**Hand-over after the visit: hospital delivery robot**

The customer rents equipment to hospitals. They want a self-driving delivery robot with two locking lockers and a touch console, to carry medicines and samples between wards. Units change site every few months, get knocked by beds and are driven by people who never read the instructions. They will take 200 a year. This is a premium product: uptime counts for more than price.

**Carrying**
- 12.5 kg in each locker, and a 400 x 300 x 200 mm tote must go in.
- Shelves between 400 and 900 mm above the floor.
- Open doors reach no more than 400 mm out from the side.
- Lockers stay shut when power fails; staff with a key can still get in.

**Moving**
- 1.0 m/s, on 1:12 ramps and over 5 mm sills.
- At most 650 mm wide and 1,450 mm high; turns on the spot inside an 800 mm circle (patient lifts).
- At most 110 kg empty.
- 15 hours on a charge at a mean draw of 120 W.
- Their docks serve 25.6 V batteries. Two contacts press up from below near the tail, 56 mm apart across the machine, and work from 30 to 45 mm above the floor.

**Safety**
- At rest within 1 s of a stop signal at full speed.
- Person detection and emergency stop to ISO 13849-1, performance level d.
- Stays upright under a 100 N sideways push at the console.
- An open door takes 100 N downward at its free edge.

**Rental life**
- Indoors, wiped daily with alcohol disinfectant.
- The base's covers come off by hand.
- One person can change the battery without lifting the machine.

Processes and suppliers are open.

---

## What the wards ask of the wheels

I size the drive at the mass limit: 110 + 25 = 135 kg.

- Ramp: 135 × 9.81 / 12 = 110 N, plus 2% rolling drag (26 N), makes 136 N. On two 200 mm wheels that is 6.8 N m each.
- Stop: a ramp of 1.2 m/s² takes 1.0 / 1.2 = 0.83 s. Going downhill it asks 162 + 110 = 272 N, or 13.6 N m a wheel.

So each wheel gets 10 N m rated and 20 N m peak.

## A tall cabinet that turns in a lift

| Choice | Taken | Weighed | Why it loses |
|---|---|---|---|
| Driven axle | Mid-length, castors at the corners | 200 mm behind the middle | Swing radius 352 + 200 = 552 mm: a 1,104 mm circle |
| Motor | Above the tyre | In line with the wheel | Its 86 mm length on each side makes 498 + 172 = 670 mm |
| Battery | Low, between the wheels | On top of the drives | From the drives' top at 326 mm it would reach 558 mm, instead of a base that ends at 371 mm: upper shelf at 983 mm, top at 1,493 mm |
| Locker door | A wide and a narrow leaf | One leaf | It would swing 468 mm out; the wide leaf swings 324 mm |

The battery lies in a tunnel of two 3 mm side plates, 166 mm apart. The drives hang on the tunnel's outside and the castor brackets are riveted to it. The cabinet bolts on above.

## Six wheels on an uneven floor

With castors front and rear, a rigid middle wheel would hang in the air at the foot of a ramp. Castor swivels are 400 mm apart, so the hollow there is 200 × 200 / 400 / 12 = 8.3 mm. Each drive module slides on two 12 mm rods with 10 mm of droop and 15 mm of rise.

Two springs press each wheel down with 2 × 8.5 × (102 − 90) = 204 N. With an estimated 8.8 kg of unsprung mass, a wheel carries about 290 N. At a friction of 0.6 the pair grips with 348 N.

When both front castors meet a 5 mm sill at (1,324 − 580) / 4 = 186 N each, 75 mm wheels ask 2 × 186 × 18.7 / 32.5 = 214 N.

Soft springs would also let the tower lean. After 3 mm of rise, two polyurethane tubes add 130 N/mm a wheel. The drive wheels, 200 mm off centre, then hold it up with a longer lever than the castors at 152 mm.

## The geared drive

Two spur stages, 110/23 and 83/17, give 23.4 : 1. A rated 10 N m needs 0.43 N m at the rotor before losses; the frameless motor gives 0.75. At 1.0 m/s it turns at 2,230 rpm.

A spring-applied 1 N m brake on the rotor shaft becomes 23 N m at the wheel. That loads the output teeth with 23.4 / 0.0519 = 450 N, a root stress of about 450 / (12 × 1.25 × 0.3) = 100 MPa, modest for case-hardened steel.

At full rise a wheel carries 459 N from the springs, 1,560 N from the tubes and 86 N of its own: 2,105 N. It acts 27 mm outside the outer bearing, so the 20 mm shaft sees 32 × 2,105 × 27 / (π × 20³) = 72 MPa. That bearing takes 2,105 × 57 / 30 = 4,000 N, against about 5,000 N static for a 6004. A side force at the tread adds 100 / 30 = 3.3 times itself, so hard knocks from the side are to be tested.

## One latch for two leaves

A strip on the wide leaf laps 7 mm over the narrow one, so one bolt secures both. The solenoid lifts the bolt; without power it stays down. The key turns a cam clear of the bolt. A foam pad loads the bolt with only some 3 N, so the 8 N solenoid can draw it. Two sensors and a switch on the bolt lie in series, and the robot drives only when both lockers read shut. No wire crosses a hinge.

## Seeing and stopping

A safety scanner looks out through a slot round the front of the base, 197 mm above the floor. A low laser, two side lasers with upright scan planes and four rear sonars watch areas that it cannot see. A safety controller feeds both brakes and the contactor itself; no drive or computer can hold a brake open.

The bumper opens its switches after 1.5 mm and meets rubber at 8 mm. Stopping takes 1.0² / (2 × 1.2) = 0.42 m, so the bumper is a last resort and the scanner has to do the work.

## Pieces for 200 robots a year

At this volume I avoid injection moulds and use sheet, formed plastic and machined parts.

| Pieces | Material | Process and what it asks |
|---|---|---|
| Tunnel walls, castor brackets | Aluminium 5052, 3.04 and 4.76 mm | Laser, brake; open flanges |
| Battery floor, nose plate, core tray, drive brackets | Steel S235, 3.04 mm | Laser, brake |
| Cabinet, doors | 5052, mostly 1.9 mm | Laser, brake; cabinet welded, powder coated |
| Corner posts | Aluminium 6063 | Sawn, milled grooves that set floor heights |
| Covers, bumper, hood | ABS, 3 mm | Thermoformed, routed; at least 1.2° of draft, ribs welded on |
| Gear cases, lids | Aluminium 6061 | Milled |
| Motor and axle housings, hubs | 6061 | Turned |
| Output and rotor shafts | 42CrMo4 | Turned, bearing seats ground |
| Gears, countershafts | 16MnCr5 | Hobbed, case-hardened |
| Light rings and discs | Polycarbonate | Turned |
| Camera plate | PA12 | Printed |

Battery, castors, tyres, motors, brakes, lasers, controllers, latches and hinges are bought.

## Wiring, building, repairing

Looms leave the tunnel's sides through grommets. Those for the cabinet climb behind the front liner. The hood's leads have loops, so it lifts 300 mm with everything plugged in.

The core tray, floor and nose plate are set against one tunnel wall before the other closes on them. Each drive is built and greased on the bench, then hung on three studs and four screws. The cabinet is welded in a jig and located on two pins. Console, doors and battery follow; covers go on last.

For a battery change, the rear cover pulls off its magnets, a locked door drops, two leads unplug and the pack slides out between nylon strips.

## Against the brief

- **12.5 kg a locker:** to be tested.
- **Tote:** met. 489 mm clear between hinge screws, about 400 mm deep, 221 mm under the latch gussets.
- **Shelves:** met, 477 and 796 mm.
- **Door swing:** met, 324 mm.
- **Shut without power, key entry:** met by the latch. Its bolt overlaps the door's cam by 716 − 709 = 7 mm, and the turned cam stays 709 − 689 = 20 mm below it.
- **1.0 m/s, ramp, sill:** torque and grip suffice on paper; to be tested.
- **Width, height, circle:** met. 570 mm over the side laser guards, 1,306 mm, 704 mm. The wider track makes 570 + 70 = 640 mm and keeps the circle, as the side covers' corners reach √(222² + 270²) = 350 mm; the safety edge may add 400 − 340 = 60 mm at the tail.
- **Mass:** 95 kg by estimate. The larger pack adds 19 × 88 / 72 − 19 = 4 kg, which leaves 11 kg for the wider frame and the safety edge; to be weighed with all three.
- **15 hours:** to be tested new, missed with age. A new pack gives 25.6 × 72 / 120 = 15.4 h on paper, and ageing soon takes that reserve. To last until 80% is left it must grow to 15 × 120 / 25.6 / 0.8 = 88 Ah, in two halves for lifting and with a larger tunnel: about 153 × 88 / 72 = 187 mm of pack is 34 mm more, and the wider track gives 70 mm.
- **Docks:** met. Pads 56 mm apart, 38 mm above the floor.
- **Stop in 1 s:** 0.83 s of braking plus response; to be tested in the dry, where a loaded stop runs short of grip at a ramp's foot. Missed with full lockers down a wet ramp, where it needs a friction of 272 / 580 = 0.47 against an assumed 0.3.
- **Level d:** scanner and safety controller are rated for it; the whole chain is still to be proven. Missed as it backs into a dock, where only sonars watch behind. The safety controller holds it to 0.1 m/s whenever it backs up: braking then takes 0.1² / (2 × 1.2) = 0.004 m, and an estimated response of 0.1 s another 10 mm. The rear cover needs a rated safety edge that gives more than these 14 mm; its run round the curved tail, its room at the dock and a lead that unplugs for the battery change have to be worked out. Missed too as it turns on the spot, when the tail swings out past the side, behind the scanner's view: the edge must reach round the tail's corners, and the safety controller needs a turning speed limit to match.
- **100 N at the console:** estimated to tip at 120 to 140 N empty; to be tested. This is the weakest point: a person's full lean can topple it. Wheels, castors, covers and the side lasers that look down past them must move out by 35 mm a side: wheels then 235 mm off centre stand about 120 × 235 / 200 = 141 N. Even 10 kg of low ballast would add only 98 × 235 / 1,200 = 19 N, so a full lean stays a risk: a label beside the screen warns against it, and it is to be put to the customer.
- **100 N on a door:** the free edge is up to 397 mm from the hinge screws, so the outer ones see 100 × 397 / 220 = 180 N; hinge and door skin to be tested.
- **Knocks by beds:** not shown. The side laser guards stand out furthest, with no bumper; the strength of their 1.9 mm tubes and the tower's tipping under such a blow have to be worked out, then tested.
- **Disinfectant:** ABS and polycarbonate to be tested.
- **Covers by hand:** the five covers and the hatch hang on magnets and need no tool, but their edges give little grip against up to 90 N a magnet; to be tested. Plain screws would make the bumper ask for a key, so four captive thumb screws hold it. With the front cover off, fingers reach their 12 mm knobs, which stand 17 − 12 / 2 = 11 mm clear of the bumper's ledge and 163 − 160 = 3 mm above it. Undone, each rises 7 mm, against 6 mm of thread in the bumper, and a turn more holds it up in its ferrule; the bumper then pulls off forward. Whether they stay tight when only fingers turn them is to be tested.
- **Battery change:** no lifting of the machine, but the pack weighs 19 kg, which is much to lift from near the floor. The larger one has to come in halves of about 19 × 88 / 72 / 2 = 12 kg; to be tested with one person.
- **Price:** not costed.

One more limit: a loaded stop down a ramp needs a friction of (162 + 110) / 580 = 0.47 before weight shifts, so ramps must be dry. Mopped wards can't promise that, and on a wet ramp this stop is missed. At an assumed wet friction of 0.3 the drive wheels would have to carry 272 / 0.3 = 907 N: stronger wheel springs, the load that they take off the castors and a tyre tested on a wet ramp have to be worked out, or the customer must accept a slower descent. At a ramp's foot grip runs short even in the dry: with 8.3 mm of droop a wheel carries 2 × 8.5 × (102 − 98.3) + 86 = 149 N, so the pair grips with 179 N where the stop asks 162 + 110 / 2 = 217 N. The stronger springs must cover this as well.

## Not yet safe to lean on

The wider track, the larger pack, the rear safety edge and the springs and tyre for wet ramps are not in the model that follows. Tipping, wet ramps, stops at a ramp's foot, backing up, turning and the pack hold up its release.

design.py (build123d, millimetres) builds the pieces and their assembly, and ends with product, the parts list, where each made piece names the folder of its shop programs. Part 1 of 5:

FILE: design.py
"""Secure locker delivery robot: two lockers and a console on a differential-drive base.

x is forward, y left, z up; the origin lies on the floor between the drive wheels.
Frame, covers and cabinet are drawn about the robot's own axes. The drive module has its
own: z outward along the axle, y up. What stands at a corner is drawn for the front right one.
"""
import functools
import math

from build123d import *


# ---------------------------------------------------------------- stock and hole sizes
THIN, SHEET, PLATE, HEAVY = 1.21, 1.9, 3.04, 4.76  # sheet gauges
BEND_R = {THIN: 1.5, SHEET: 2, PLATE: 4, HEAVY: 6}  # inside radius on the brake
WALL = 3  # formed ABS covers
CLEAR = {3: 3.4, 4: 4.5, 5: 5.5, 6: 6.6, 8: 9}  # ISO 273 medium
PITCH = {3: 0.5, 4: 0.7, 5: 0.8, 6: 1, 8: 1.25}
CLINCH = {3: (4.2, 6.3, 1.5), 5: (6.4, 8.7, 2), 6: (8.7, 11, 4)}  # hole, body, height
RIVET_HOLE = 4.9
UP, DOWN = (Align.CENTER, Align.CENTER, Align.MIN), (Align.CENTER, Align.CENTER, Align.MAX)

# ---------------------------------------------------------------- plan: flat sides, four facets, two round ends
HALF, CREASE_X, FACET = 227, 187, 33
END_X, END_R = 12, 310  # centre and radius of each end

# ---------------------------------------------------------------- base covers
SKIN_LOW, SKIN_TOP = 42, 374
SCAN_Z, SLOT_LOW, SLOT_TOP = 197, 166, 214  # scan plane, and the slot round it
FACET_BULGE = ((SKIN_LOW, 13), (180, 25), (SKIN_TOP, 1))  # height, how far out from the plan
END_BULGE = ((SKIN_LOW, 10), (180, 18), (SKIN_TOP, 1))
COVER_HALF, COVER_X, COVER_EDGE, DRAFT = 231, 176, 4, 1.2  # the end covers run on under the side covers
FRONT_LOW, SEAM_Z, SEAM = 211, 330, 1
BUMPER_LOW, BUMPER_TOP, BUMPER_X, BUMPER_LEDGE, BUMPER_EDGE = 33, 160, 196, 21, 5
BUMPER_FACET = ((BUMPER_LOW, 22), (100, 27), (BUMPER_TOP, 29))
BUMPER_END = ((BUMPER_LOW, 24), (100, 29), (BUMPER_TOP, 30))
NOTCH_HALF, NOTCH_TOP, NOTCH_R = 130, 71, 34
SIDE_Y = 235  # outer face of the side covers
SIDE_EDGE = ((192.5, 40), (221.5, 190), (174.5, SKIN_TOP))  # x, z
SIDE_CUT_BACK = (SIDE_EDGE[0], (208, 100), (217, 170))  # the front edge below the slot: 2 clear of the bumper's bead at the end of its stroke
LIGHT_Z, CONE_R, CONE_H, SEAT_R = 193, 138, 6, 101
RING_D, RING_T, DISC_D, DISC_T, DISC_EDGE, LIGHT_HOLE = 202, 3, 176, 5, 2, 196
GROOVE_X, GROOVE_DEEP, GROOVE_LIP, SLOT_X = 105, 14, 3.5, 127
BEAD_W, BEAD_GAP, BOND_LINE = 3, 0.8, 0.2  # the rib beside each side cover's edge
BUMPER_BEAD, BEAD_SLANT, BEAD_LEGS = (215.5, 35.5), 8, (22, 125.5)  # on the bumper it keeps the stroke free: its foot; over the ledge, up the side
HATCH_X, HATCH_SLANT, HATCH_R = -80, 38, 28

RISER_AT, RISER_SLOT, RISER_GROMMET, RISER_D = (283, 0), 26, 30, 20  # the looms climb behind the front liner
SONAR_Z, SONAR_D, SONAR_HEAD, SONAR_HOLE, SONAR_TAB = 128, 18, 12, 30, 30
SONAR_AT = ((307, 106, 12), (286, 150, 0))  # x and y of the tab, toe-in: the inner beams meet 0.46 m behind the robot
MAGNET_D, MAGNET_H, STRIKE_D, MAGNET_X, MAGNET_Z = 20, 6, 23, 156, (128, 290, 348)
COUNTER_DISC, DISC_BORES = (26, 2), (20.4, 23.2)  # outside, depth of the rim; one disc locates each cover, the others float 1.6 each way
END_MAGNET_Y, END_MAGNET_Z, ANTENNA_Z, STRIKE_FOOT, STRIKE_GLUED = 188, (165, 250, 345), 300, 52, 40
LIGHT_BOARD_D, LIGHT_SCREW_R, LIGHT_LAND, LED_R, BOARD_T = 195, 81, (172, 152), 92.5, 1.6

# ---------------------------------------------------------------- chassis
TUNNEL, CHASSIS_X, CHASSIS_TOP, FLANGE_W, RIVET_IN = 83, 215, SKIN_TOP - WALL, 29, 18
TUNNEL_OUT, SETBACK = TUNNEL + PLATE, BEND_R[PLATE] + PLATE
HEAVY_FLANGE, HEAVY_RIVET_IN, HEAVY_SETBACK = 34, 24, BEND_R[HEAVY] + HEAVY
BULKHEAD_X, BULKHEAD_Y, BULKHEAD_RIVET_Z = 135, 201, (156, 247, 338)
SHELF_X, SHELF_Y, SHELF_FLANGE_X, SHELF_RIVET_X = 252, 195, (153, 213), (164, 187)
CASTOR_AT, CASTOR_H, CASTOR_D, CASTOR_W, CASTOR_TRAIL = (200, -152), 100, 75, 25, 22  # all round, a wheel stays 5 from cover and chassis
CASTOR_PLATE, CASTOR_HOLES = (77, 67, 2.5), (61.5, 51.5)
CASTOR_STROKE, CASTOR_SPRING, CASTOR_SPRING_Y = 8, (2, 12.4, 28.5), 25  # each castor's two springs: wire, outside, fitted length
FLOOR_RIVET_X, FLOOR_RIVET_Y, BAY_FLOOR = (-180, -80, 30, 130), 66, SKIN_LOW + 2 * PLATE
NOSE_X, NOSE_Z, NOSE_RIVET_Z, NOSE_HOLE = 222, (72, 320), (85, 190, 305), 14
LOOM_HOLES, LOOM_HOLE = [(x, 342) for x in (-186, -75, 0, 75, 186)], 25
BAY_SCREW_Y, BAY_SCREW_Z = 148, (235, 315)  # for what hangs in the corner bays
DECK_GAP, DECK_BOLT_X, DECK_BOLT_Y, DECK_WINDOW, DECK_PILOT = 7, 115, (146, 188), (350, 140), (6, 20)
DECK_Z = CHASSIS_TOP + DECK_GAP
BATTERY, BATTERY_X, HANDLE_Z, RUNNER_H, BATTERY_PULL = (330, 153, 232), -172, 150, 2.5, 375  # size, rear face
WEAR_STRIP, WEAR_STRIP_Z, STRIP_BEVEL = (300, 25, 5), (94, 250), 12  # they guide the battery with 1.5 of play a side, and keep it off the screws' ends
TOP_STRIP, TOP_STRIP_Y = (300, 25, 3), 54  # they keep it down; 2.4 of headroom takes the coats, the bends and the pack's own scatter
FLAP_X, FLAP_PIVOT, FLAP_SWING, FLAP_HALF, FLAP_LOCK_Z = -222, (-203, 62), 98, TUNNEL - 0.5, 257  # open, door and lock lie below the battery's way
FLAP_TOP, FLAP_BUFFER, FLAP_SQUEEZE, PIVOT = 285, (20, 3), 0.6, (6, 5, 3)  # the pivot screws' shoulder, its length, the thread's
CAM_LOCK, CAM_LOCK_HEAD, CAM_LOCK_CAM = (19, 16, 16), (23, 2.5), (35, 16, 2)  # barrel, flats, length; head; the cam's reach, width, thickness
CAM_LOCK_PLUG, CAM_LOCK_KEYWAY, CAM_LOCK_NUT = 13, (2.3, 7.8, 33), (22, 3)
CONTACT_AT, CONTACT_SIZE, CONTACT_PITCH = (-170, 28), (76, 26, 7), 56
CHARGE_LEAD_D, TIE_X, TIE_BRIDGE, TIE = 5, (-90, 10, 110), 7, (3.6, 1.2)  # the charge leads are tied under the floor
TRAY_Z, TRAY_X, TRAY_SCREW = 288, (-212, 190), (178, 308)
COMPUTER_X, CONTROLLER_AT, POWER_BOARD_X = 112, (-24, 36), -126
COMPUTER, CONTROLLER, CONTACTOR, SAFETY, SPEAKER = (124, 120, 54), (88, 62, 32), (64, 46, 52), (64, 52, 70), (64, 48, 30)
POWER_BOARD, POWER_HOLES, STANDOFF_H = (84, 130), (74, 120), 10
SCANNER_X, SCANNER_W, SCANNER_Z, SCANNER_HOOD, SCANNER_SCREWS = 280, 94, (219, 302), (92, 78, 162), (38, (228, 282))  # the bumper's ledge passes under its optics
SCANNER_CAP = (86, 4)  # the rim that closes its optics
SMALL_LASER, SMALL_HOOD, SMALL_SCREW = (60, 52), (50, 44, 30), 22  # side and body length; hood
LOW_LASER_TOP = 126
CARRIER_POSTS, POST_H, BUMPER_GAP, BUMPER_TRAVEL, BUMPER_CRUSH = ((176, -108), (243, -108)), 40, 18, 8, 4  # free stroke to the buffers; what these give until the slots end on the guide screws
CARRIER_SLOTS, GUIDE_WASHER, SHOULDER = (12.5, 8.3), (20, 8.2, 3), (8, 10, 11)  # the wide rear slots let a corner give alone; the guide screws, as PIVOT
CARRIER_X, CARRIER_Z = BULKHEAD_X + HEAVY + BUMPER_GAP, CASTOR_H + HEAVY + POST_H + GUIDE_WASHER[2]
BUMPER_SPRING_AT, BUMPER_SWITCH_Y, BUMPER_BUFFER_Y, BUMPER_SPRING = (168, 134), (150, 186), 126, (0.7, 8.5, 4.5, 23)  # wire, outside, coils, free length
SWITCH_D, SWITCH_LEN, SWITCH_NOSE, PLUNGER_D = 12, 25, 3, 6  # the switches open after 1.5 of the stroke
BUMPER_BLOCK, BUMPER_BLOCK_S, BLOCK_SCREWS_IN = (60, 48, 32), 72, 38  # so far in, fingers reach the thumb screws past the ledge
BUMPER_FERRULE, THUMB_SCREW = (8, 10, 6), (12, 6, 3, 6)  # hole, body, height; knob, its height, waist, length of thread
THUMB_REACH = BUMPER_FERRULE[2] + PLATE  # from the knob down to the block
SERVICE_Y, SERVICE_SCREW_Z, ETHERNET_AT, PENDANT_AT = 212, (ANTENNA_Z, 320), (-119, 342), (-101, 360)  # the sockets behind the service hatch
ETHERNET, PENDANT = (16, 20, 4, 15), (10, 13, 3, 12)  # IEC 61076-2 M12 and M8 panel sockets: thread, flange, its height, tail

# ---------------------------------------------------------------- drive module: stations along the axle
WHEEL_D, WHEEL_W, WHEEL_IN, RIM_D, TREAD_RIBS = 200, 50, 175, 150, 80
GEAR_M, MOTOR_TEETH, FIRST_TEETH, COUNTER_TEETH, OUTPUT_TEETH, BACKLASH = 1.25, 23, 110, 17, 83, 0.06
COUNTER_Y = GEAR_M * (COUNTER_TEETH + OUTPUT_TEETH) / 2
MOTOR_Y = COUNTER_Y + GEAR_M * (MOTOR_TEETH + FIRST_TEETH) / 2
LID_IN, CASE_IN, FLOOR_IN, CASE_OUT = 93, 103, 133, 143
LID_GASKET = 0.5
LID_FACE = CASE_IN - LID_GASKET
NIPPLE_AT, DRAIN_U = (50, 104), 113  # each gear case holds 120 g of semi-fluid gear grease, NLGI 00
NIPPLE_D, NIPPLE_DEEP, NIPPLE_AF, NIPPLE_BODY, NIPPLE_HEAD = 6, 5.5, 7, 3, 6.5  # DIN 71412 A: thread, its length, hexagon, its height, bead
DRAIN_D, DRAIN_PITCH, DRAIN_L, DRAIN_S, DRAIN_SOCKET = 8, 1, 8, 4, 4  # DIN 906: thread, pitch, length, socket, its depth
CASE_R, CAVITY_R = (62, 79, 42), (55, 72, 33.5)  # round the axle, the countershaft and the motor
LUG_Y, LUG_X, ROD_X, ROD_U, ROD_D = (-37, 53), 113, 99, 123, 12
LID_SCREWS = ((70, -24), (77, 44), (27, 172))
LID_DOWELS, SERVICE_R, SERVICE_TURN, SERVICE_LUG, SERVICE_D = ((-70, -10), (49, 133)), 87, 26, 16, 6.2
DROOP, BUMP, STOP_RING_H, SPRING_LEN = 10, 15, 5, 90
BUMP_GAP, BUMP_STOP_D = 3, 18  # after this rise two polyurethane tubes bear as well, with 130 N/mm: they hold the tower up against a side push, and cushion a jolt
WHEEL_SPRING = (3, 26, 8, 102)
ROD_LOW, ROD_TOP = LUG_Y[0] - DROOP - STOP_RING_H, LUG_Y[1] + SPRING_LEN
BRACKET_HALF, BRACKET_WING, BRACKET_TOP, BRACKET_NECK, EAR_X, EAR_U = 132, 22, 226, 68, (74, 116), 137
SEAT_W, SEAT_LEG, SEAT_SCREW = 34, 40, (10, 30)  # the springs' upper seats are screwed on
MODULE_STUDS, MODULE_SCREWS = [(x, 216) for x in (-48, 0, 48)], [(x, y) for x in (-121, 121) for y in (-26, 14)]
B688, B6000, B6001, B6004 = (8, 16, 5, 10.6), (10, 26, 8, 15.1), (12, 28, 8, 17.1), (20, 42, 12, 27)  # bore, outside, width, inner ring
AXLE_BEARINGS, AXLE_SEAL, AXLE_END, AXLE_PILOT, AXLE_FLANGE, AXLE_SCREW_R = (137, 167), 184, 192, 56, 80, 34
HUB_WEB, HUB_DISH, HUB_HOLES, WHEEL_WASHER_D = (194, 221), 138, (6, 25, 46), 30  # count, diameter, radius
FIRST_GEAR, FIRST_HUB, OUTPUT_GEAR, COUNTER_PINION, MOTOR_PINION = (105.5, 114.5), 118, (119, 131), (118, 132), (106.5, 120.5)
FIRST_HOLES, OUTPUT_HOLES = (6, 25, 42), (6, 18, 33)
MOTOR_D, MOTOR_PILOT, MOTOR_FRONT, MOTOR_BACK, MOTOR_SCREW_R, SHIELD_SCREW_R = 82, 40, 153, 179, 28, 38
STATOR_D, STATOR_BORE, STATOR_U, STACK, WINDING, AIR_GAP, ROTOR_BORE = 70, 51, 159.5, 10, 5, 0.6, 40
SHIELD_IN, BRAKE_U, BRAKE_D, BRAKE_LEN, BRAKE_SCREW_R, ENCODER_SCREW_R = 177.5, 189, 56, 29, 24, 19
ENCODER_U, LEAD_HOLE, BRAKE_HUB, BRAKE_DISC = BRAKE_U + BRAKE_LEN, (7, 173.5), (13, 10), (40, 5)  # across flats, length; diameter, thickness
KEYWAY = {2: (1.2, 1), 3: (1.8, 1.4), 4: (2.5, 1.8), 6: (3.5, 2.8)}  # DIN 6885: depth in the shaft and in the hub
OUTPUT_KEYS, COUNTER_KEYS, ROTOR_KEYS = ((20, 6, 14, 128), (20, 6, 22, 207.5)), ((12, 4, 10, 111.7),), ((10, 3, 10, 113.5), (8, 2, 8, 194.5))  # shaft, width, length, middle
CIRCLIP = {10: (9.6, 1, 3.3, 1.8, 1.5, 2.4), 12: (11.5, 1, 3.3, 1.8, 1.7, 3.3), 20: (19, 1.2, 4, 2.6, 2, 3.6)}  # DIN 471: groove, thickness, lug, width, hole, gap
TIGHT, SLIP = 0.01, 0.02  # a bearing's m5 shaft or N7 bore; a keyed or bonded hub's seat. Other bores are H7
WAVE_WASHER = (25.6, 21.4, 0.3, 1.4)  # outside, bore, sheet, working height
BORE_CLIP = (44.5, 1.75, 1.85)  # DIN 472 for a 42 bore: groove, thickness, groove width

# ---------------------------------------------------------------- cabinet
WALL_LOW, FLOOR_Z, TIER, RAIL_H = 375.5, 477, 319, 10.5
ROOF_Z = FLOOR_Z + 2 * TIER
WALL_ROLL, WALL_CORNER, WALL_EDGE_S, WALL_TAB_S = 31, 20, 91.5, 36  # half the rolled angle; radius at the facets
POST, POST_THREAD, POST_X, POST_Y, POST_GROOVE = 19.05, 9, 250, 158.5, 2
DOOR_OUT, DOOR_LOW, DOOR_H, DOOR_RETURN, DOOR_FACET, DOOR_SWING = 3, 479.5, 303.5, 18, 76, 110
DOOR_MID, DOOR_Y = DOOR_LOW + DOOR_H / 2, -HALF - DOOR_OUT
MEET_X, DOOR_GAP = -97, 3
HINGE_S, HINGE_OUT, HINGE_D, HINGE_LEN, HINGE_LEAF, HINGE_PITCH, HINGE_STUD_S = 84, 5, 13.6, 295, 2, 110, 57
LOCK_X, LOCK_Z, LOCK_D, LOCK_FLATS, LOCK_ROSE, LOCK_PROUD, LOCK_LEN, PLUG_D, PLUG_DROP = -72, 681, 28, 25, 44, 11, 41, 11, 5
LOCK_SEAM, LOCK_FACE = 35, 23  # between the conical rose and the lock's head; the head's flat
CAM_LEN, CAM_ROOT, CAM_TIP, CAM_WASHER = 40, 26, 14, (12, 4.3, 1)
PULL_X, PULL_Z, PULL_W, PULL_END, PULL_H, PULL_CUT, PULL_MOUTH = 6, 702, 46, 42, 90, (37, 82), (26, 74)
PULL_DEEP, LINING_X, LINING_S = 16, -24, 46  # a lining closes the wide door to a box
STRIP_H, STRIP_Z, STRIP_LAP, STRIP_STUD, STRIP_PITCH = 148, 641, 10, 11.5, 120
STOP_Y, STOP_HALF, STOP_LOW, FOAM = -208, 180, 768, (6, 12, 50)  # the rail that the doors shut on, and its pad
DOOR_STOP, DOOR_STOP_OFF = (50, 12, 3), 54  # rubber on the rail, on each side of the pad: it takes a slam after 1
LATCH_LOW, LATCH_TAB, LATCH_BODY, LATCH_SCREW, BOLT_W, BOLT_LIFT = 718, 128, (26, 27, 54), (8, 42), 10, 10
CHEEK_X, CHEEK_LOW, CHEEK_REACH, CHEEK_TENON = (-90, -29), 698, 93, (728, 748)  # the gussets beside each latch
SENSOR_X, SENSOR_Z, SENSOR_D, SENSOR_GAP = (-120, -44), 738, 12, 6  # for the narrow leaf and the wide door; even on the bare rail these stay 2 off the sensors
GUARD_Z, GUARD_D, GUARD_LEN, GUARD_COLLAR, GUARD_LIP, GUARD_LOBE, GUARD_WINDOW = 426, 95, 53, 23, 4, 24, 210
PLINTH_TOP, PLINTH_S, PLINTH_SCREW_S, PLINTH_SCREW_Z = 475, 88, 49, (388, 465)
SIDE_LASER_Y, LASER_PLATE, LASER_PLATE_SCREW = -196, (104, 60), (43, 20)

# ---------------------------------------------------------------- console
HOOD_LOW, HOOD_BAND, HOOD_TOP, HOOD_OUT, HOOD_SLOPE, HOOD_EDGE, HOOD_DRAFT = 1116, 1155, 1306, 1.5, 40, 10, 1.5
SCREEN_AT, SCREEN_OPEN, SCREEN_RECESS, RECESS_DEEP, RECESS_BEVEL = (-29, 102), (218, 138), (240, 162), 5, 30
SCREEN_CASE, VESA, SCREEN_BLOCK, SCREEN_BLOCK_AT, SCREEN_SCREW_PITCH = (234, 156, 22), 75, (13, 80), (131, 62), 60
SCREEN_TOP_BLOCK, CLAMP_MARGIN, CLAMP_FLANGE, CLAMP_WINDOW, CLAMP_WINDOW_X = 192, 12, 18, (56, 90), 82  # the third block's place up the slope
SCREEN_GASKET, GASKET_OPEN, GASKET_FITTED = (232, 154, 2), (213, 133), 1.5
BADGE_AT, BADGE_OPEN = (125, 134), (46, 50)
FINGER_AT, FINGER_OPEN, FINGER_W, FINGER_TOP, FINGER_DEEP, FINGER_BEVEL = (128, 35), (16, 26), 29, 56, 4, 36
LEAN_LABEL, LABEL_AT = (50, 34, 0.5), (126, 82)  # between the two readers
CAMERA_PLATE = (-64, 88, 1153)  # from x, to x, top
CAMERA_Z, CAMERA_X, CAMERA_D, PLATE_SCREW_X, PLATE_BOSS_Y = 1135, -31, 17, (-56, 79), -220
BARCODE_X, BARCODE_POCKET, BARCODE_WINDOW = 48, (40, 30, 7), (28, 11)
STOP_AT, BUTTONS_AT, STOP_D, BUTTON_D, STOP_STROKE = (0, 100), ((-85, 100), (60, 100), (95, 100)), 22, 19, 4  # on the far slope
BUTTON_PLATE = (250, 120)
HOOD_BLOCK, HOOD_SCREW = (36, 26, 24), (45, -16)
TOP_TRAY, TOP_TRAY_Y, BUFFER, BUFFER_AT = (330, 170), 30, 15, (152, 72)
TOP_COMPUTER, TOP_COMPUTER_X, CONVERTER, CONVERTER_AT = (110, 110, 38), -68, (74, 52, 24), (75, 68)
JUNCTION, JUNCTION_AT, LOOP_Z, LOOP_X = (60, 26, 22), (147, 30), (1210, 1218, 1230, 1242, 1254), (120, -180, -165, 190, 205)  # the service loops: screen, stop button, buttons, badge, finger
LOCK_BOARD, LOCK_BOARD_AT, LOCK_HOLES = (100, 64), (75, -10), (90, 54)


def sin(degrees):
    return math.sin(math.radians(degrees))


def cos(degrees):
    return math.cos(math.radians(degrees))


def tan(degrees):
    return math.tan(math.radians(degrees))


def on_facet(along, out=0.0):
    """Plan point of the front right facet: so far along from the crease, so far out from the carcass."""
    return (CREASE_X + along * cos(FACET) + out * sin(FACET), -HALF + along * sin(FACET) - out * cos(FACET))


def crease(out=0.0):
    return (CREASE_X + out * tan(FACET / 2), -HALF - out)


def flipped(points, x=1, y=1):
    return [(x * p[0], y * p[1], *p[2:]) for p in points]


def at(point, axis=(0, 0, 1), x_dir=None):
    """A place whose z runs along the axis."""
    return Plane(origin=point, x_dir=x_dir, z_dir=axis).location


def ring_of(count, radius, first=0.0):
    return [(radius * cos(first + 360 * k / count), radius * sin(first + 360 * k / count)) for k in range(count)]


def grid(size, centre=(0, 0)):
    return [(centre[0] + a * size[0] / 2, centre[1] + b * size[1] / 2) for a in (-1, 1) for b in (-1, 1)]


def mirrored(place, x=1, y=1):
    """The place of a round thing at another corner of the robot."""
    p, way = place.position, place.z_axis.direction
    return at((x * p.X, y * p.Y, p.Z), (x * way.X, y * way.Y, way.Z))


def cornered(places, corners):
    return [mirrored(place, *corner) for corner in corners for place in places]


def behind(places, depth):
    """The places of the nuts, for screws through so much metal."""
    return [place * Pos(0, 0, -depth) * OVER for place in places]


def lifted(places, height):
    return [place * Pos(0, 0, height) for place in places]


def folded(points, t):
    """Section of a bent sheet: one face runs through the points, and the metal lies on its left."""
    points = [Vector(p) for p in points]
    ways = [(b - a).normalized() for a, b in zip(points, points[1:])]
    lefts = [Vector(-w.Y, w.X) for w in (ways[0], *ways, ways[-1])]
    other = [p + (a + b) * t / (1 + a.dot(b)) for p, a, b in zip(points, lefts, lefts[1:])]
    outside = [a.cross(b).Z > 0 for a, b in zip(ways, ways[1:])]
    with BuildSketch() as section:
        with BuildLine():
            FilletPolyline(*points, radius=[BEND_R[t] + t * o for o in outside])
            FilletPolyline(*other, radius=[BEND_R[t] + t * (not o) for o in outside])
            Line(points[0], other[0])
            Line(points[-1], other[-1])
        make_face()
    return section.sketch


def flange(a, b, out, up, leg, t):
    """A square bend and its leg on a flat's edge a-b, which lies on the outside of the bend."""
    a, b, out, reach = Vector(a), Vector(b), Vector(out), BEND_R[t] + t
    with BuildPart() as bend:
        extrude(Plane(a, out, out.cross(Vector(up))) * folded([(-0.5, 0), (reach, 0), (reach, leg)], t), (b - a).length, dir=(b - a).normalized())
    return bend.part


def stepped(steps, edge, inside=False):
    """Radius and station of each corner of a turned outline; steps are (diameter, from, to). Outer corners are chamfered."""
    way, points = -1 if inside else 1, []
    for k, (d, z0, z1) in enumerate(steps):
        r = d / 2
        before, after = ((way * (d - steps[j][0]) / 2 if 0 <= j < len(steps) else 9) for j in (k - 1, k + 1))
        lead, tail = (min(edge, 0.3 * rise) if rise > 0.1 else 0 for rise in (before, after))
        points += [(r - way * lead, z0), (r, z0 + lead)] if lead else [(r, z0)]
        points += [(r, z1 - tail), (r - way * tail, z1)] if tail else [(r, z1)]
    return points


def turned(outside, inside=(), edge=0.5):
    """Half section of a turned piece, for a revolve about z."""
    bore = stepped(inside, edge, True) if inside else [(0, outside[0][1]), (0, outside[-1][2])]
    with BuildSketch(Plane.XZ) as section:
        Polygon(*stepped(outside, edge), *bore[::-1], align=None)
    return section.sketch


OVER = Rot(180, 0, 0)
RIGHT_LEFT, FRONT_REAR, CORNERS = ((1, 1), (1, -1)), ((1, 1), (-1, 1)), ((1, 1), (1, -1), (-1, 1), (-1, -1))
REAR = CORNERS[2:]
FORWARD, BACKWARD, LEFTWARD, RIGHTWARD, UPWARD, DOWNWARD = (1, 0, 0), (-1, 0, 0), (0, 1, 0), (0, -1, 0), (0, 0, 1), (0, 0, -1)
FACET_REACH = CREASE_X * sin(FACET) + HALF * cos(FACET)  # from the robot's axis to a facet
FACET_OUT = (sin(FACET), -cos(FACET), 0)
FACET_ALONG = (cos(FACET), sin(FACET), 0)
HALF_TURN = Rot(0, 0, 180)
SLOPE = Plane((0, -HALF - HOOD_OUT, HOOD_BAND), (1, 0, 0), (0, -cos(HOOD_SLOPE), sin(HOOD_SLOPE)))
FAR_SLOPE = Plane(HALF_TURN * SLOPE.location)
SIDE = Plane((0, -SIDE_Y, 0), (1, 0, 0), (0, -1, 0))  # x forward, y up, z out


# ================================================================ the skin
def swept_round(side, facet, end):
    """The front half of a body on the robot's plan, from its half sections at side, facet and end."""
    with BuildPart() as body:
        revolve(Pos(END_X, 0, 0) * Rot(0, 0, 180) * end, Axis((END_X, 0, 0), (0, 0, 1)))
        for turn, section in ((90 - FACET, facet), (FACET - 90, facet), (90, side), (-90, side)):
            with BuildPart(mode=Mode.PRIVATE) as inside:
                extrude(Rot(0, 0, turn) * section, 2 * END_R, both=True)
                mirror(about=Plane.YZ.rotated((0, 0, turn)))
            add(inside.part, mode=Mode.INTERSECT)
        split(bisect_by=Plane.YZ)
    return body.part


def barrel_section(reach, bulge, low, top, wall, edge):
    """Half section of a base cover: an arc through three marks, with a rounded top edge."""
    (z0, d0), (z1, d1), (z2, d2) = bulge
    marks = Edge.make_three_point_arc((reach + d0, z0), (reach + d1, z1), (reach + d2, z2))
    with BuildSketch(Plane.XZ) as section:
        with Locations(marks.arc_center):
            Circle(marks.radius - wall)
        with Locations((0, low)):
            Rectangle(2 * reach, top - wall - low, align=Align.MIN, mode=Mode.INTERSECT)
        if edge:
            fillet(section.vertices().group_by(Axis.Y)[-1].sort_by(Axis.X)[-1], edge - wall)
    return section.sketch


def drafted_section(reach, low, top, wall, edge, draft):
    """Half section of a flat side that leans in above the front cover's lower rim."""
    with BuildSketch(Plane.XZ) as section:
        Polygon((0, low), *[(reach - wall - (z - FRONT_LOW) * tan(draft), z) for z in (low, top - wall)], (0, top - wall), align=None)
        if edge:
            fillet(section.vertices().group_by(Axis.Y)[-1].sort_by(Axis.X)[-1], edge - wall)
    return section.sketch


@functools.cache
def upper_body(wall, low):
    """What the front cover and the rear top cover enclose; drawn upward off the tool."""
    span = (low, SKIN_TOP, wall, COVER_EDGE)
    return swept_round(drafted_section(COVER_HALF, *span, DRAFT), barrel_section(FACET_REACH, FACET_BULGE, *span), barrel_section(END_R, END_BULGE, *span))


@functools.cache
def wrapped_body(facet, end, low, top, wall):
    """What a cover that is drawn endwise off its tool encloses: its sides lean in toward the end."""
    span = (low, top + wall, wall, 0)
    with BuildPart() as body:
        add(swept_round(drafted_section(END_R, *span, 0), barrel_section(FACET_REACH, facet, *span), barrel_section(END_R, end, *span)))
        for side in (1, -1):
            split(bisect_by=Plane((COVER_X, side * (COVER_HALF - wall), 0), z_dir=(-sin(DRAFT), -side * cos(DRAFT), 0)))
    return body.part


BUMPER_LID = Plane((BUMPER_X, 0, BUMPER_TOP), (cos(DRAFT), 0, -sin(DRAFT)), (sin(DRAFT), 0, cos(DRAFT)))


@functools.cache
def bumper_body(wall, low):
    with BuildPart() as body:
        add(wrapped_body(BUMPER_FACET, BUMPER_END, low, BUMPER_TOP + 10, wall))
        split(bisect_by=BUMPER_LID.offset(-wall), keep=Keep.BOTTOM)
        rim = body.faces().sort_by(Axis.Z)[-1].edges().filter_by(lambda e: e.center().X > 1)
        fillet(rim, BUMPER_EDGE - wall)
    return body.part


def hood_section(reach, low, wall):
    band = reach + HOOD_OUT - wall
    knee = HOOD_BAND - wall * tan((HOOD_SLOPE + HOOD_DRAFT) / 2)
    top = HOOD_TOP - wall
    with BuildSketch(Plane.XZ) as section:
        with BuildLine():
            FilletPolyline((band + (knee - low) * tan(HOOD_DRAFT), low), (band, knee), (band - (top - knee) * tan(HOOD_SLOPE), top), (0, top), radius=(WALL + 3 - wall, HOOD_EDGE - wall))
            Polyline((0, top), (0, low), (band + (knee - low) * tan(HOOD_DRAFT), low))
        make_face()
    return section.sketch


def dished(centre, size, corner, deep, bevel, wall):
    """A bevelled recess in the console's slope, or the swelling that it leaves inside."""
    with BuildPart() as dish:
        for level in (1 - wall, -deep - wall):
            grow = level / tan(bevel) + wall / sin(bevel)
            with BuildSketch(SLOPE.offset(level)):
                with Locations(centre):
                    RectangleRounded(size[0] + 2 * grow, size[1] + 2 * grow, corner + grow)
        loft()
    return dish.part


@functools.cache
def hood_body(wall, low):
    with BuildPart() as body:
        add(swept_round(*(hood_section(reach, low, wall) for reach in (HALF, FACET_REACH, END_R))))
        mirror(about=Plane.YZ)
        add(dished(SCREEN_AT, SCREEN_RECESS, 12, RECESS_DEEP, RECESS_BEVEL, wall), mode=Mode.SUBTRACT)
        add(dished((FINGER_AT[0], 0), (FINGER_W, 2 * FINGER_TOP), 7, FINGER_DEEP, FINGER_BEVEL, wall), mode=Mode.SUBTRACT)
    return body.part


def hood_openings():
    """Screen, badge reader and fingerprint reader, in the slope's plane."""
    with BuildSketch() as openings:
        for centre, size, corner in ((SCREEN_AT, SCREEN_OPEN, 4), (BADGE_AT, BADGE_OPEN, 5), (FINGER_AT, FINGER_OPEN, 3.5)):
            with Locations(centre):
                RectangleRounded(*size, corner)
    return openings.sketch


def camera_notch():
    x0, x1, top = CAMERA_PLATE
    with BuildSketch() as notch:
        with Locations(((x0 + x1) / 2, top - 30)):
            RectangleRounded(x1 - x0, 60, 3)
    return notch.sketch


def button_holes():
    """In the far slope's plane."""
    with BuildSketch() as holes:
        with Locations(STOP_AT):
            Circle(STOP_D / 2 + 0.25)  # IEC 60947-5-1 panel hole
        with Locations(*BUTTONS_AT):
            Circle(BUTTON_D / 2 + 0.25)
    return holes.sketch


def make_hood():
    with BuildPart() as hood:
        add(hood_body(0, HOOD_LOW))
        add(hood_body(WALL, HOOD_LOW - 1), mode=Mode.SUBTRACT)
        extrude(SLOPE * hood_openings(), 12, both=True, mode=Mode.SUBTRACT)
        extrude(SIDE * camera_notch(), -14, mode=Mode.SUBTRACT)
        extrude(FAR_SLOPE * button_holes(), 5, both=True, mode=Mode.SUBTRACT)
    return hood.part


def front_part(body, hollow, from_x):
    with BuildPart() as shell:
        add(body)
        add(hollow, mode=Mode.SUBTRACT)
        split(bisect_by=Plane.YZ.offset(from_x))
    return shell.part


def top_cover(low):
    with BuildPart() as cover:
        add(front_part(upper_body(0, FRONT_LOW - 2), upper_body(WALL, FRONT_LOW - 8), COVER_X))
        split(bisect_by=Plane.XY.offset(low))
    return cover.part


def riser_slot():
    """Open to the rear, so that the front cover slides off past the looms."""
    with BuildSketch() as slot:
        with Locations((COVER_X - RISER_SLOT / 2, RISER_AT[1])):
            SlotOverall(RISER_AT[0] - COVER_X + RISER_SLOT, RISER_SLOT, align=(Align.MIN, Align.CENTER))
    return slot.sketch


def make_front_cover():
    with BuildPart() as cover:
        add(top_cover(FRONT_LOW))
        extrude(Pos(0, 0, SKIN_TOP) * riser_slot(), 5, both=True, mode=Mode.SUBTRACT)
    return cover.part


def make_rear_top_cover():
    return top_cover(SEAM_Z + SEAM / 2)


def sonar_places():
    """On their tabs. The outer two look straight along the robot, the inner two toe in; drawn for the front, like the rear cover."""
    return [Pos(x, side * y, SONAR_Z) * at((0, 0, 0), (cos(toe), -side * sin(toe), 0)) for side in (-1, 1) for x, y, toe in SONAR_AT]


def sonar_windows():
    """Seen from the end, round each sonar's face."""
    with BuildSketch() as windows:
        with Locations(*[(face.position.Y, SONAR_Z) for face in lifted(sonar_places(), SONAR_HEAD)]):
            Circle(SONAR_HOLE / 2)
    return windows.sketch


def make_rear_cover():
    top = SEAM_Z - SEAM / 2
    with BuildPart() as cover:
        add(front_part(wrapped_body(FACET_BULGE, END_BULGE, SKIN_LOW, top, 0), wrapped_body(FACET_BULGE, END_BULGE, SKIN_LOW - 1, top + 1, WALL), COVER_X))
        extrude(Plane.YZ * sonar_windows(), 2 * END_R, mode=Mode.SUBTRACT)
    return cover.part


def plan_outline(side, facet, end):
    """The plan, grown by so much at the sides, the facets and the ends."""
    with BuildSketch() as plan:
        with Locations((END_X, 0)):
            Circle(END_R + end)
        for turn in (90 - FACET, FACET - 90):
            Rectangle(2 * (FACET_REACH + facet), 4 * END_R, rotation=turn, mode=Mode.INTERSECT)
        Rectangle(2 * END_R, 2 * (HALF + side), align=(Align.MIN, Align.CENTER), mode=Mode.INTERSECT)
        mirror(about=Plane.YZ)
    return plan.sketch


def ledge_opening():
    with BuildSketch() as opening:
        add(plan_outline(COVER_HALF - HALF - BUMPER_LEDGE, BUMPER_FACET[2][1] - BUMPER_LEDGE, BUMPER_END[2][1] - BUMPER_LEDGE))
        fillet(opening.vertices().filter_by(lambda v: abs(v.X) > 1), 40)
    return opening.sketch


def bumper_notch():
    """The low laser's window, seen from the front."""
    with BuildSketch() as notch:
        with Locations((0, NOTCH_TOP - 50)):
            RectangleRounded(2 * NOTCH_HALF, 100, NOTCH_R)
    return notch.sketch


def make_bumper():
    with BuildPart() as bumper:
        add(front_part(bumper_body(0, BUMPER_LOW), bumper_body(WALL, BUMPER_LOW - 1), BUMPER_X))
        extrude(Pos(0, 0, BUMPER_TOP - 3) * ledge_opening(), 7, both=True, mode=Mode.SUBTRACT)
        extrude(Plane.YZ * bumper_notch(), 2 * END_R, mode=Mode.SUBTRACT)
    return bumper.part


@functools.cache
def side_body(wall):
    """The side cover's face as a solid behind it, in the plane SIDE: a flat, the light's cone and the laser's groove."""
    back, lean = -GROOVE_DEEP - 12, wall * tan(math.degrees(math.atan(CONE_H / (CONE_R - SEAT_R))) / 2)
    with BuildPart() as body:
        with Locations((0, LIGHT_Z + 12, back)):
            Box(480, 370, -back - wall, align=UP)
        with Locations((0, LIGHT_Z, -wall)):
            Cone(CONE_R - lean, SEAT_R - lean, CONE_H, align=UP)
        with BuildPart(mode=Mode.SUBTRACT):
            with BuildSketch(Plane.XY.offset(-GROOVE_DEEP - wall)):
                with Locations((GROOVE_X + 100, (SLOT_LOW + SLOT_TOP) / 2)):
                    RectangleRounded(200 + 2 * wall, SLOT_TOP - SLOT_LOW - 1 + 2 * wall, 4 + wall)
            extrude(amount=30, taper=-3)
        if not wall:
            lips = body.edges(Select.NEW).filter_by(lambda e: e.bounding_box().min.Z > -0.01 and e.center().X < 239)
            fillet(lips, GROOVE_LIP)
    return body.part


def hatch_outline(gap):
    """The service hatch's corner of the right cover, grown by the gap."""
    low, far = SEAM_Z - gap, HATCH_X + gap / cos(HATCH_SLANT)
    with BuildSketch() as hatch:
        Polygon((-260, low), (far - (SKIN_TOP - low) * tan(HATCH_SLANT), low), (far + 20 * tan(HATCH_SLANT), SKIN_TOP + 20), (-260, SKIN_TOP + 20), align=None)
        fillet(hatch.vertices().group_by(Axis.Y)[0].sort_by(Axis.X)[-1], HATCH_R + gap)
    return hatch.sketch


def side_outline():
    with BuildSketch() as outline:
        with BuildLine():
            ThreePointArc(*SIDE_EDGE)
            ThreePointArc(*flipped(SIDE_EDGE, x=-1))
            for corner in (SIDE_EDGE[0], SIDE_EDGE[2]):
                Line(corner, (-corner[0], corner[1]))
        make_face()
        with BuildLine():
            ThreePointArc(*SIDE_CUT_BACK)
            Polyline(SIDE_CUT_BACK[2], (END_R, SIDE_CUT_BACK[2][1]), (END_R, 0), SIDE_CUT_BACK[0])
        make_face(mode=Mode.SUBTRACT)
        fillet(outline.vertices().filter_by(lambda v: abs(v.X) < SIDE_EDGE[0][0] + 1), 3)
    return outline.sketch


def side_trim(hatch):
    with BuildSketch() as trim:
        add(side_outline())
        with Locations((SLOT_X + 100, (SLOT_LOW + SLOT_TOP) / 2)):
            RectangleRounded(200, SLOT_TOP - SLOT_LOW - 1, 3.5, mode=Mode.SUBTRACT)
        if hatch:
            add(hatch_outline(SEAM / 2), mode=Mode.SUBTRACT)
        with Locations((0, LIGHT_Z)):
            Circle(LIGHT_HOLE / 2, mode=Mode.SUBTRACT)
    return trim.sketch


def lip_relief():
    """Where the groove's upper lip is cut down, to pass over the front cover."""
    with BuildSketch() as relief:
        with Locations((COVER_X + 34, SLOT_TOP + 2)):
            RectangleRounded(80, 20, 4)
    return relief.sketch


def side_cover(hatch):
    with BuildPart() as cover:
        add(side_body(0))
        add(side_body(WALL), mode=Mode.SUBTRACT)
        extrude(side_trim(hatch), 20, both=True, mode=Mode.INTERSECT)
        extrude(Pos(0, 0, -WALL - 0.5) * lip_relief(), -20, mode=Mode.SUBTRACT)
    return cover.part


def make_right_cover():
    return side_cover(hatch=True)


def make_left_cover():
    with BuildPart() as cover:
        mirror(side_cover(hatch=False), about=Plane.YZ)
    return cover.part


def make_service_hatch():
    with BuildPart() as hatch:
        with BuildSketch():
            add(side_outline())
            add(hatch_outline(-SEAM / 2), mode=Mode.INTERSECT)
        extrude(amount=-WALL)
    return hatch.part


def bead(low, top):
    """In the plane SIDE. A rib would lock on the forming tool, so it is a strip that is solvent-welded on."""
    edge = Edge.make_three_point_arc(*SIDE_EDGE)
    with BuildPart() as strip:
        with BuildSketch():
            with Locations(edge.arc_center):
                Circle(edge.radius + BEAD_GAP + BEAD_W)
                Circle(edge.radius + BEAD_GAP, mode=Mode.SUBTRACT)
            with Locations((0, low)):
                Rectangle(END_R, top - low, align=Align.MIN, mode=Mode.INTERSECT)
        extrude(amount=WALL)
    return strip.part


def make_front_bead():
    return bead(FRONT_LOW, SKIN_TOP - COVER_EDGE)


def make_rear_top_bead():
    return bead(SEAM_Z + SEAM / 2, SKIN_TOP - COVER_EDGE)


def make_rear_bead():
    return bead(SKIN_LOW, SEAM_Z - SEAM / 2)


def make_bumper_bead():
    """It stands on edge, up the bumper's side and over its ledge: x is outward, y up its slant."""
    across, up = BEAD_LEGS
    with BuildPart() as strip:
        with BuildSketch():
            with BuildLine():
                FilletPolyline((0, 0), (0, up), (-across, up), radius=BUMPER_EDGE)
                FilletPolyline((BEAD_W, 0), (BEAD_W, up + BEAD_W), (-across, up + BEAD_W), radius=BUMPER_EDGE + BEAD_W)
                Line((0, 0), (BEAD_W, 0))
                Line((-across, up), (-across, up + BEAD_W))
            make_face()
        extrude(amount=WALL / 2, both=True)
    return strip.part


def make_light_ring():
    """Opal; the LEDs stand in the rebate behind its rim."""
    with BuildPart() as ring:
        with Locations((0, 0, CONE_H)):
            Cylinder(RING_D / 2, RING_T, align=UP)
            Cylinder(LIGHT_HOLE / 2 - 0.05, WALL, align=DOWN)  # pilot in the cover
        chamfer(ring.edges().group_by(Axis.Z)[-1], 1)
        Cylinder(LIGHT_LAND[0] / 2, CONE_H, align=UP)  # land for the board
        Cylinder(LIGHT_LAND[1] / 2, CONE_H, align=UP, mode=Mode.SUBTRACT)
        with PolarLocations(LIGHT_SCREW_R, 3, 90):
            Hole(3 / 2)
    return ring.part


def make_light_disc():
    with BuildPart() as disc:
        Cylinder(DISC_D / 2, DISC_T, align=UP)
        fillet(disc.edges().group_by(Axis.Z)[-1], DISC_EDGE)
    return disc.part


def make_light_board():
    with BuildPart() as board:
        Cylinder(LIGHT_BOARD_D / 2, BOARD_T, align=UP)
        with PolarLocations(LIGHT_SCREW_R, 3, 90):
            Hole(3.2 / 2)
    return board.part


# ================================================================ the chassis
MODULE = Plane((0, 0, WHEEL_D / 2), FORWARD, RIGHTWARD).location
MODULES = (MODULE, HALF_TURN * MODULE)
SHELF_TOP, BULKHEAD_FACE = CASTOR_H + HEAVY, BULKHEAD_X + HEAVY
TAB_Y = SIDE_Y - WALL - THIN - MAGNET_H  # the tabs that carry the side covers' magnets

# Fastenings, each by the face that its head bears on
OUTRIGGER_RIVETS = [at((x, -TUNNEL, z), LEFTWARD) for x, z in [*((BULKHEAD_X + HEAVY_RIVET_IN, z) for z in BULKHEAD_RIVET_Z), *((x, CASTOR_H + HEAVY_RIVET_IN) for x in SHELF_RIVET_X)]]
FLOOR_RIVETS = [Pos(x, side * FLOOR_RIVET_Y, BAY_FLOOR) for side in (-1, 1) for x in FLOOR_RIVET_X]
NOSE_RIVETS = [at((NOSE_X - RIVET_IN, -TUNNEL_OUT, z), RIGHTWARD) for z in NOSE_RIVET_Z]
CASTOR_BOLTS = [Pos(*spot, SHELF_TOP) for spot in grid(CASTOR_HOLES, CASTOR_AT)]
DECK_BOLTS = [at((DECK_BOLT_X, -y, CHASSIS_TOP - HEAVY), DOWNWARD) for y in DECK_BOLT_Y]
TRAY_SCREWS = [at((TRAY_SCREW[0], -TUNNEL_OUT, TRAY_SCREW[1]), RIGHTWARD)]
PIVOTS = [at((FLAP_PIVOT[0], -FLAP_HALF, FLAP_PIVOT[1]), RIGHTWARD)]
SIDE_MAGNETS = [at((MAGNET_X, -TAB_Y, z), RIGHTWARD) for z in MAGNET_Z]
END_MAGNETS = [at((BULKHEAD_FACE, -END_MAGNET_Y, z), FORWARD) for z in END_MAGNET_Z]
ANTENNA = at((BULKHEAD_FACE, -END_MAGNET_Y, ANTENNA_Z), FORWARD)
BAY_HOLES = [at((BULKHEAD_FACE, -BAY_SCREW_Y, z), FORWARD) for z in BAY_SCREW_Z]
BUMPER_STUD = at((BULKHEAD_X, -BUMPER_SPRING_AT[0], BUMPER_SPRING_AT[1]), FORWARD)
BUMPER_SWITCHES = [at((BULKHEAD_FACE, -y, BUMPER_SPRING_AT[1]), FORWARD) for y in BUMPER_SWITCH_Y]
SERVICE_SCREWS = [at((BULKHEAD_X, -END_MAGNET_Y, z), BACKWARD) for z in SERVICE_SCREW_Z]
DECK_PIN = Pos(DECK_BOLT_X, -sum(DECK_BOLT_Y) / 2, CHASSIS_TOP - HEAVY)
POST_SEATS = [Pos(*spot, SHELF_TOP) for spot in CARRIER_POSTS]
SCANNER_BOLTS = [at((NOSE_X - PLATE, side * SCANNER_SCREWS[0], z), BACKWARD) for side in (-1, 1) for z in SCANNER_SCREWS[1]]
LOW_LASER_BOLTS = [at((NOSE_X - PLATE, side * SMALL_SCREW, LOW_LASER_TOP - SMALL_LASER[1] / 2), BACKWARD) for side in (-1, 1)]
LOW_LASER_LEAD = at((NOSE_X, 0, LOW_LASER_TOP + 11), FORWARD)
CONTACTS = [at((CONTACT_AT[0], side * CONTACT_AT[1], BAY_FLOOR - PLATE), DOWNWARD, FORWARD) for side in (-1, 1)]
CONTACT_HOLES = [place * Pos(side * CONTACT_PITCH / 2, 0) for place in CONTACTS for side in (-1, 1)]
LEAD_TIES = [Pos(x, side * CONTACT_AT[1], BAY_FLOOR) for side in (-1, 1) for x in TIE_X]
TRAY_TOP = TRAY_Z + PLATE
POWER_STANDOFFS = [Pos(*spot, TRAY_Z) for spot in grid(POWER_HOLES, (POWER_BOARD_X, 0))]
EAR = 8  # how far a bought case's screws lie beyond its ends


def ears(place, size):
    return [place * Pos(side * (size[0] / 2 + EAR), 0) for side in (-1, 1)]


CORE_UNITS = [(Pos(COMPUTER_X, 0, TRAY_TOP), COMPUTER), *((Pos(CONTROLLER_AT[0], side * CONTROLLER_AT[1], TRAY_TOP), CONTROLLER) for side in (-1, 1))]
CORE_HOLES = [spot for unit in CORE_UNITS for spot in ears(*unit)]

def make_side_plate():
    """The right wall of the battery tunnel; turned round, it is the left one."""
    rim = CHASSIS_TOP - PLATE
    with BuildPart() as plate:
        section = folded([(-TUNNEL - FLANGE_W - 2, rim), (-TUNNEL_OUT, rim), (-TUNNEL_OUT, SKIN_LOW), (FLANGE_W + 2 - TUNNEL_OUT, SKIN_LOW)], PLATE)
        extrude(Plane.YZ * section, CHASSIS_X, both=True)
        for places, d in ((OUTRIGGER_RIVETS + NOSE_RIVETS + FLOOR_RIVETS[:4], RIVET_HOLE), (TRAY_SCREWS, CLEAR[5]), (PIVOTS, PIVOT[0] + 0.3)):
            with Locations(*cornered(places, FRONT_REAR)):
                Hole(d / 2, 8)
        with Locations(MODULE * Pos(0, 0, TUNNEL)):
            with Locations(*MODULE_STUDS):
                Hole(6 / 2, 8)
            with Locations(*MODULE_SCREWS):
                Hole(CLINCH[6][0] / 2, 8)
            with Locations(*SEAT_SPOTS):
                Hole(CLEAR[6] / 2, 8)  # room for the ends of the spring seats' screws
        with Locations(*[at((x, -TUNNEL, z), LEFTWARD) for x, z in LOOM_HOLES]):
            Hole(LOOM_HOLE / 2, 8)
    return plate.part


def make_right_outrigger():
    """Bulkhead and castor shelf of the front right corner, and of the rear left one."""
    inner, low, top, tab = -TUNNEL_OUT - HEAVY_SETBACK, CASTOR_H + HEAVY_SETBACK, CHASSIS_TOP - HEAVY_SETBACK, HEAVY_SETBACK - TAB_Y
    tabs = ((MAGNET_Z[0] - 14, MAGNET_Z[0] + 14), (MAGNET_Z[1] - 14, MAGNET_Z[2] + 9))
    with BuildPart() as corner:
        with BuildSketch(Plane.YZ.offset(BULKHEAD_X)):
            Polygon((inner, low), (inner, top), (-BULKHEAD_Y, top), (-BULKHEAD_Y, low), align=None)
            for z0, z1 in tabs:
                Polygon((-BULKHEAD_Y, z0), (-BULKHEAD_Y, z1), (tab, z1), (tab, z0), align=None)
        extrude(amount=HEAVY)
        add(flange((BULKHEAD_X, inner, low), (BULKHEAD_X, -SHELF_Y, low), DOWNWARD, FORWARD, SHELF_X - BULKHEAD_X, HEAVY))
        add(flange(*[(BULKHEAD_X, inner, z) for z in (BULKHEAD_RIVET_Z[0] - 12, BULKHEAD_RIVET_Z[2] + 12)], LEFTWARD, FORWARD, HEAVY_FLANGE, HEAVY))
        add(flange(*[(x, inner, CASTOR_H) for x in SHELF_FLANGE_X], LEFTWARD, UPWARD, HEAVY_FLANGE, HEAVY))
        add(flange((BULKHEAD_FACE, -TUNNEL - FLANGE_W - 8, top), (BULKHEAD_FACE, -BULKHEAD_Y, top), UPWARD, BACKWARD, HEAVY_FLANGE + 3, HEAVY))
        for z0, z1 in tabs:
            add(flange((BULKHEAD_X, tab, z0), (BULKHEAD_X, tab, z1), RIGHTWARD, FORWARD, HEAVY_FLANGE, HEAVY))
        for places, d in ((OUTRIGGER_RIVETS, RIVET_HOLE), (CASTOR_BOLTS + DECK_BOLTS, CLEAR[6]), ([*SIDE_MAGNETS, *END_MAGNETS, *BAY_HOLES, ANTENNA, SERVICE_SCREWS[1]], 4),
                          ([BUMPER_STUD], 5), (POST_SEATS, 6), ([DECK_PIN], DECK_PILOT[0]), (BUMPER_SWITCHES, SWITCH_D)):
            with Locations(*places):
                Hole(d / 2, PLATE + HEAVY + 0.5)
    return corner.part


def make_left_outrigger():
    with BuildPart() as corner:
        mirror(make_right_outrigger(), about=Plane.XZ)
    return corner.part


def make_battery_floor():
    stop = BATTERY_X + BATTERY[0] + PLATE
    with BuildPart() as floor:
        section = folded([(-CHASSIS_X, BAY_FLOOR - PLATE), (stop, BAY_FLOOR - PLATE), (stop, BAY_FLOOR + 40)], PLATE)
        extrude(Plane.XZ * section, TUNNEL - 5, both=True)
        with Locations(*FLOOR_RIVETS):
            Hole(RIVET_HOLE / 2)
        with Locations(*CONTACT_HOLES):
            Hole(3 / 2)
        with Locations(*[tie * Pos(0, side * (TIE_BRIDGE + 3.5) / 2) for tie in LEAD_TIES for side in (-1, 1)]):
            Box(TIE[0] + 1.4, 3.5, 8, mode=Mode.SUBTRACT)
    return floor.part


def make_nose_plate():
    back = NOSE_X - FLANGE_W + 1
    with BuildPart() as nose:
        extrude(Pos(0, 0, NOSE_Z[0]) * folded([(back, -TUNNEL), (NOSE_X, -TUNNEL), (NOSE_X, TUNNEL), (back, TUNNEL)], PLATE), NOSE_Z[1] - NOSE_Z[0], dir=UPWARD)
        for places, d in ((cornered(NOSE_RIVETS, RIGHT_LEFT), RIVET_HOLE), (SCANNER_BOLTS, CLEAR[5]), (LOW_LASER_BOLTS, CLEAR[4]), ([LOW_LASER_LEAD], NOSE_HOLE)):
            with Locations(*places):
                Hole(d / 2, 8)
    return nose.part


FLAP_LOCK = Plane((FLAP_X, 0, FLAP_LOCK_Z), UPWARD, BACKWARD).location
FLAP_LOW = FLAP_PIVOT[1] + (CHASSIS_X + FLAP_PIVOT[0]) * sin(FLAP_SWING) - (FLAP_PIVOT[1] - SKIN_LOW) * cos(FLAP_SWING)  # open, this edge stops on the side plates
BATTERY_LEAD_Y = 46


def make_core_tray():
    top = TRAY_SCREW[1] + 10
    with BuildPart() as tray:
        section = folded([(-TUNNEL, top), (-TUNNEL, TRAY_Z), (TUNNEL, TRAY_Z), (TUNNEL, top)], PLATE)
        extrude(Plane.YZ.offset(TRAY_X[0]) * section, TRAY_X[1] - TRAY_X[0], dir=FORWARD)
        with BuildSketch(Plane.XY.offset(TRAY_Z)):
            with Locations((FLAP_X + CAM_LOCK[2] + 0.2 + CAM_LOCK_CAM[2] / 2, CAM_LOCK_CAM[1] / 2)):
                RectangleRounded(CAM_LOCK_CAM[2] + 1.2, 38, 1)  # the battery door's cam locks in here
            with Locations(*[(TRAY_X[0], side * BATTERY_LEAD_Y) for side in (-1, 1)]):
                RectangleRounded(44, 26, 6)  # the battery's leads come up here
        extrude(amount=PLATE, mode=Mode.SUBTRACT)
        for places, d in ((cornered(TRAY_SCREWS, CORNERS), CLINCH[5][0]), (CORE_HOLES, 3), (POWER_STANDOFFS, CLINCH[3][0])):
            with Locations(*places):
                Hole(d / 2, 8)
    return tray.part


def lock_hole(d, flats):
    """A lock's barrel has two flats."""
    with BuildSketch() as opening:
        Circle(d / 2 + 0.2)
        Rectangle(flats + 0.4, d + 2, mode=Mode.INTERSECT)
    return opening.sketch


def make_battery_door():
    tip = FLAP_PIVOT[0] + 9
    with BuildPart() as door:
        extrude(Pos(0, 0, FLAP_LOW) * folded([(tip, FLAP_HALF), (FLAP_X, FLAP_HALF), (FLAP_X, -FLAP_HALF), (tip, -FLAP_HALF)], SHEET), FLAP_TOP - FLAP_LOW, dir=UPWARD)
        for y in (-FLAP_HALF, FLAP_HALF - SHEET):
            with BuildSketch(Plane.XZ.offset(-y)):
                with Locations(FLAP_PIVOT):
                    Circle(9)
                    Rectangle(18, 20, align=(Align.CENTER, Align.MIN))
            extrude(amount=-SHEET)
        with Locations(*cornered(PIVOTS, RIGHT_LEFT)):
            Hole(CLINCH[5][0] / 2, 4)
        extrude(FLAP_LOCK * Rot(0, 0, 90) * lock_hole(*CAM_LOCK[:2]), 4, both=True, mode=Mode.SUBTRACT)
    return door.part


def make_right_sonar_bracket():
    """Drawn at the front right, like the rear cover; it lies under two of the castor's bolts."""
    edge, bolts = -BEND_R[SHEET] - SHEET, [bolt.position for bolt in CASTOR_BOLTS[2:]]
    frames = [Pos(x, -y, SHELF_TOP) * Rot(0, 0, toe) for x, y, toe in SONAR_AT]
    edges = [[(frame * Pos(edge, side * SONAR_TAB / 2)).position for side in (1, -1)] for frame in frames]
    tabs = [(frame * Pos(edge - back, side * SONAR_TAB / 2)).position for frame in frames for side, back in ((1, 4), (1, 0), (-1, 0), (-1, 4))]
    with BuildPart() as bracket:
        with BuildSketch(Plane.XY.offset(SHELF_TOP)):
            corners = [(bolts[1].X - 10, bolts[1].Y + 10), (bolts[0].X - 10, bolts[0].Y - 10), (bolts[0].X + 10, bolts[0].Y - 10)]
            Polygon(*corners, *[(p.X, p.Y) for p in tabs[::-1]], align=None)
        extrude(amount=SHEET)
        for frame, (a, b) in zip(frames, edges):
            add(flange(a, b, frame.x_axis.direction, UPWARD, SONAR_Z + 15 - SHELF_TOP, SHEET))
        with Locations(*CASTOR_BOLTS[2:]):
            Hole(CLEAR[6] / 2)
        with Locations(*sonar_places()[:2]):
            Hole(SONAR_D / 2 + 0.2, 4)
    return bracket.part


def make_left_sonar_bracket():
    with BuildPart() as bracket:
        mirror(make_right_sonar_bracket(), about=Plane.XZ)
    return bracket.part


SOCKETS = [at((x, -SERVICE_Y, z), RIGHTWARD) for x, z in (ETHERNET_AT, PENDANT_AT)]


def make_service_bracket():
    """On the rear right bulkhead, behind the hatch."""
    back, low, knee = BEND_R[SHEET] + SHEET, SERVICE_SCREW_Z[0] - 8, SERVICE_SCREW_Z[1] + 8
    with BuildPart() as bracket:
        with BuildSketch(Plane.XZ.offset(SERVICE_Y)) as flat:
            Polygon((back - BULKHEAD_X, low), (PENDANT_AT[0] + 11, low), (PENDANT_AT[0] + 11, PENDANT_AT[1] + 10), (back - BULKHEAD_X, PENDANT_AT[1] + 10), align=None)
            fillet(flat.vertices().filter_by(lambda v: v.X > PENDANT_AT[0] or v.Y > knee), 4)
        extrude(amount=-SHEET)
        add(flange(*[(back - BULKHEAD_X, -SERVICE_Y, z) for z in (low, knee)], BACKWARD, LEFTWARD, SERVICE_Y - END_MAGNET_Y + 9, SHEET))
        for places, d in ((cornered(SERVICE_SCREWS, REAR[:1]), CLEAR[4]), (SOCKETS[:1], ETHERNET[0] + 0.2), (SOCKETS[1:], PENDANT[0] + 0.2)):
            with Locations(*places):
                Hole(d / 2, 4)
    return bracket.part


STRIKE_X = BULKHEAD_FACE + MAGNET_H + THIN


def strike(lean):
    """An angle that is bonded inside an end cover; the rimmed disc on its foot fits over a magnet on the bulkhead. y runs inward from the wall."""
    leg = COVER_X + STRIKE_GLUED - STRIKE_X
    with BuildPart() as angle:
        extrude(folded([(0, STRIKE_FOOT), (0, 0), (leg, leg * tan(lean))], PLATE), STRIKE_D / 2, both=True)
    return angle.part


def make_cover_strike():
    return strike(DRAFT)


def make_square_strike():
    return strike(0)
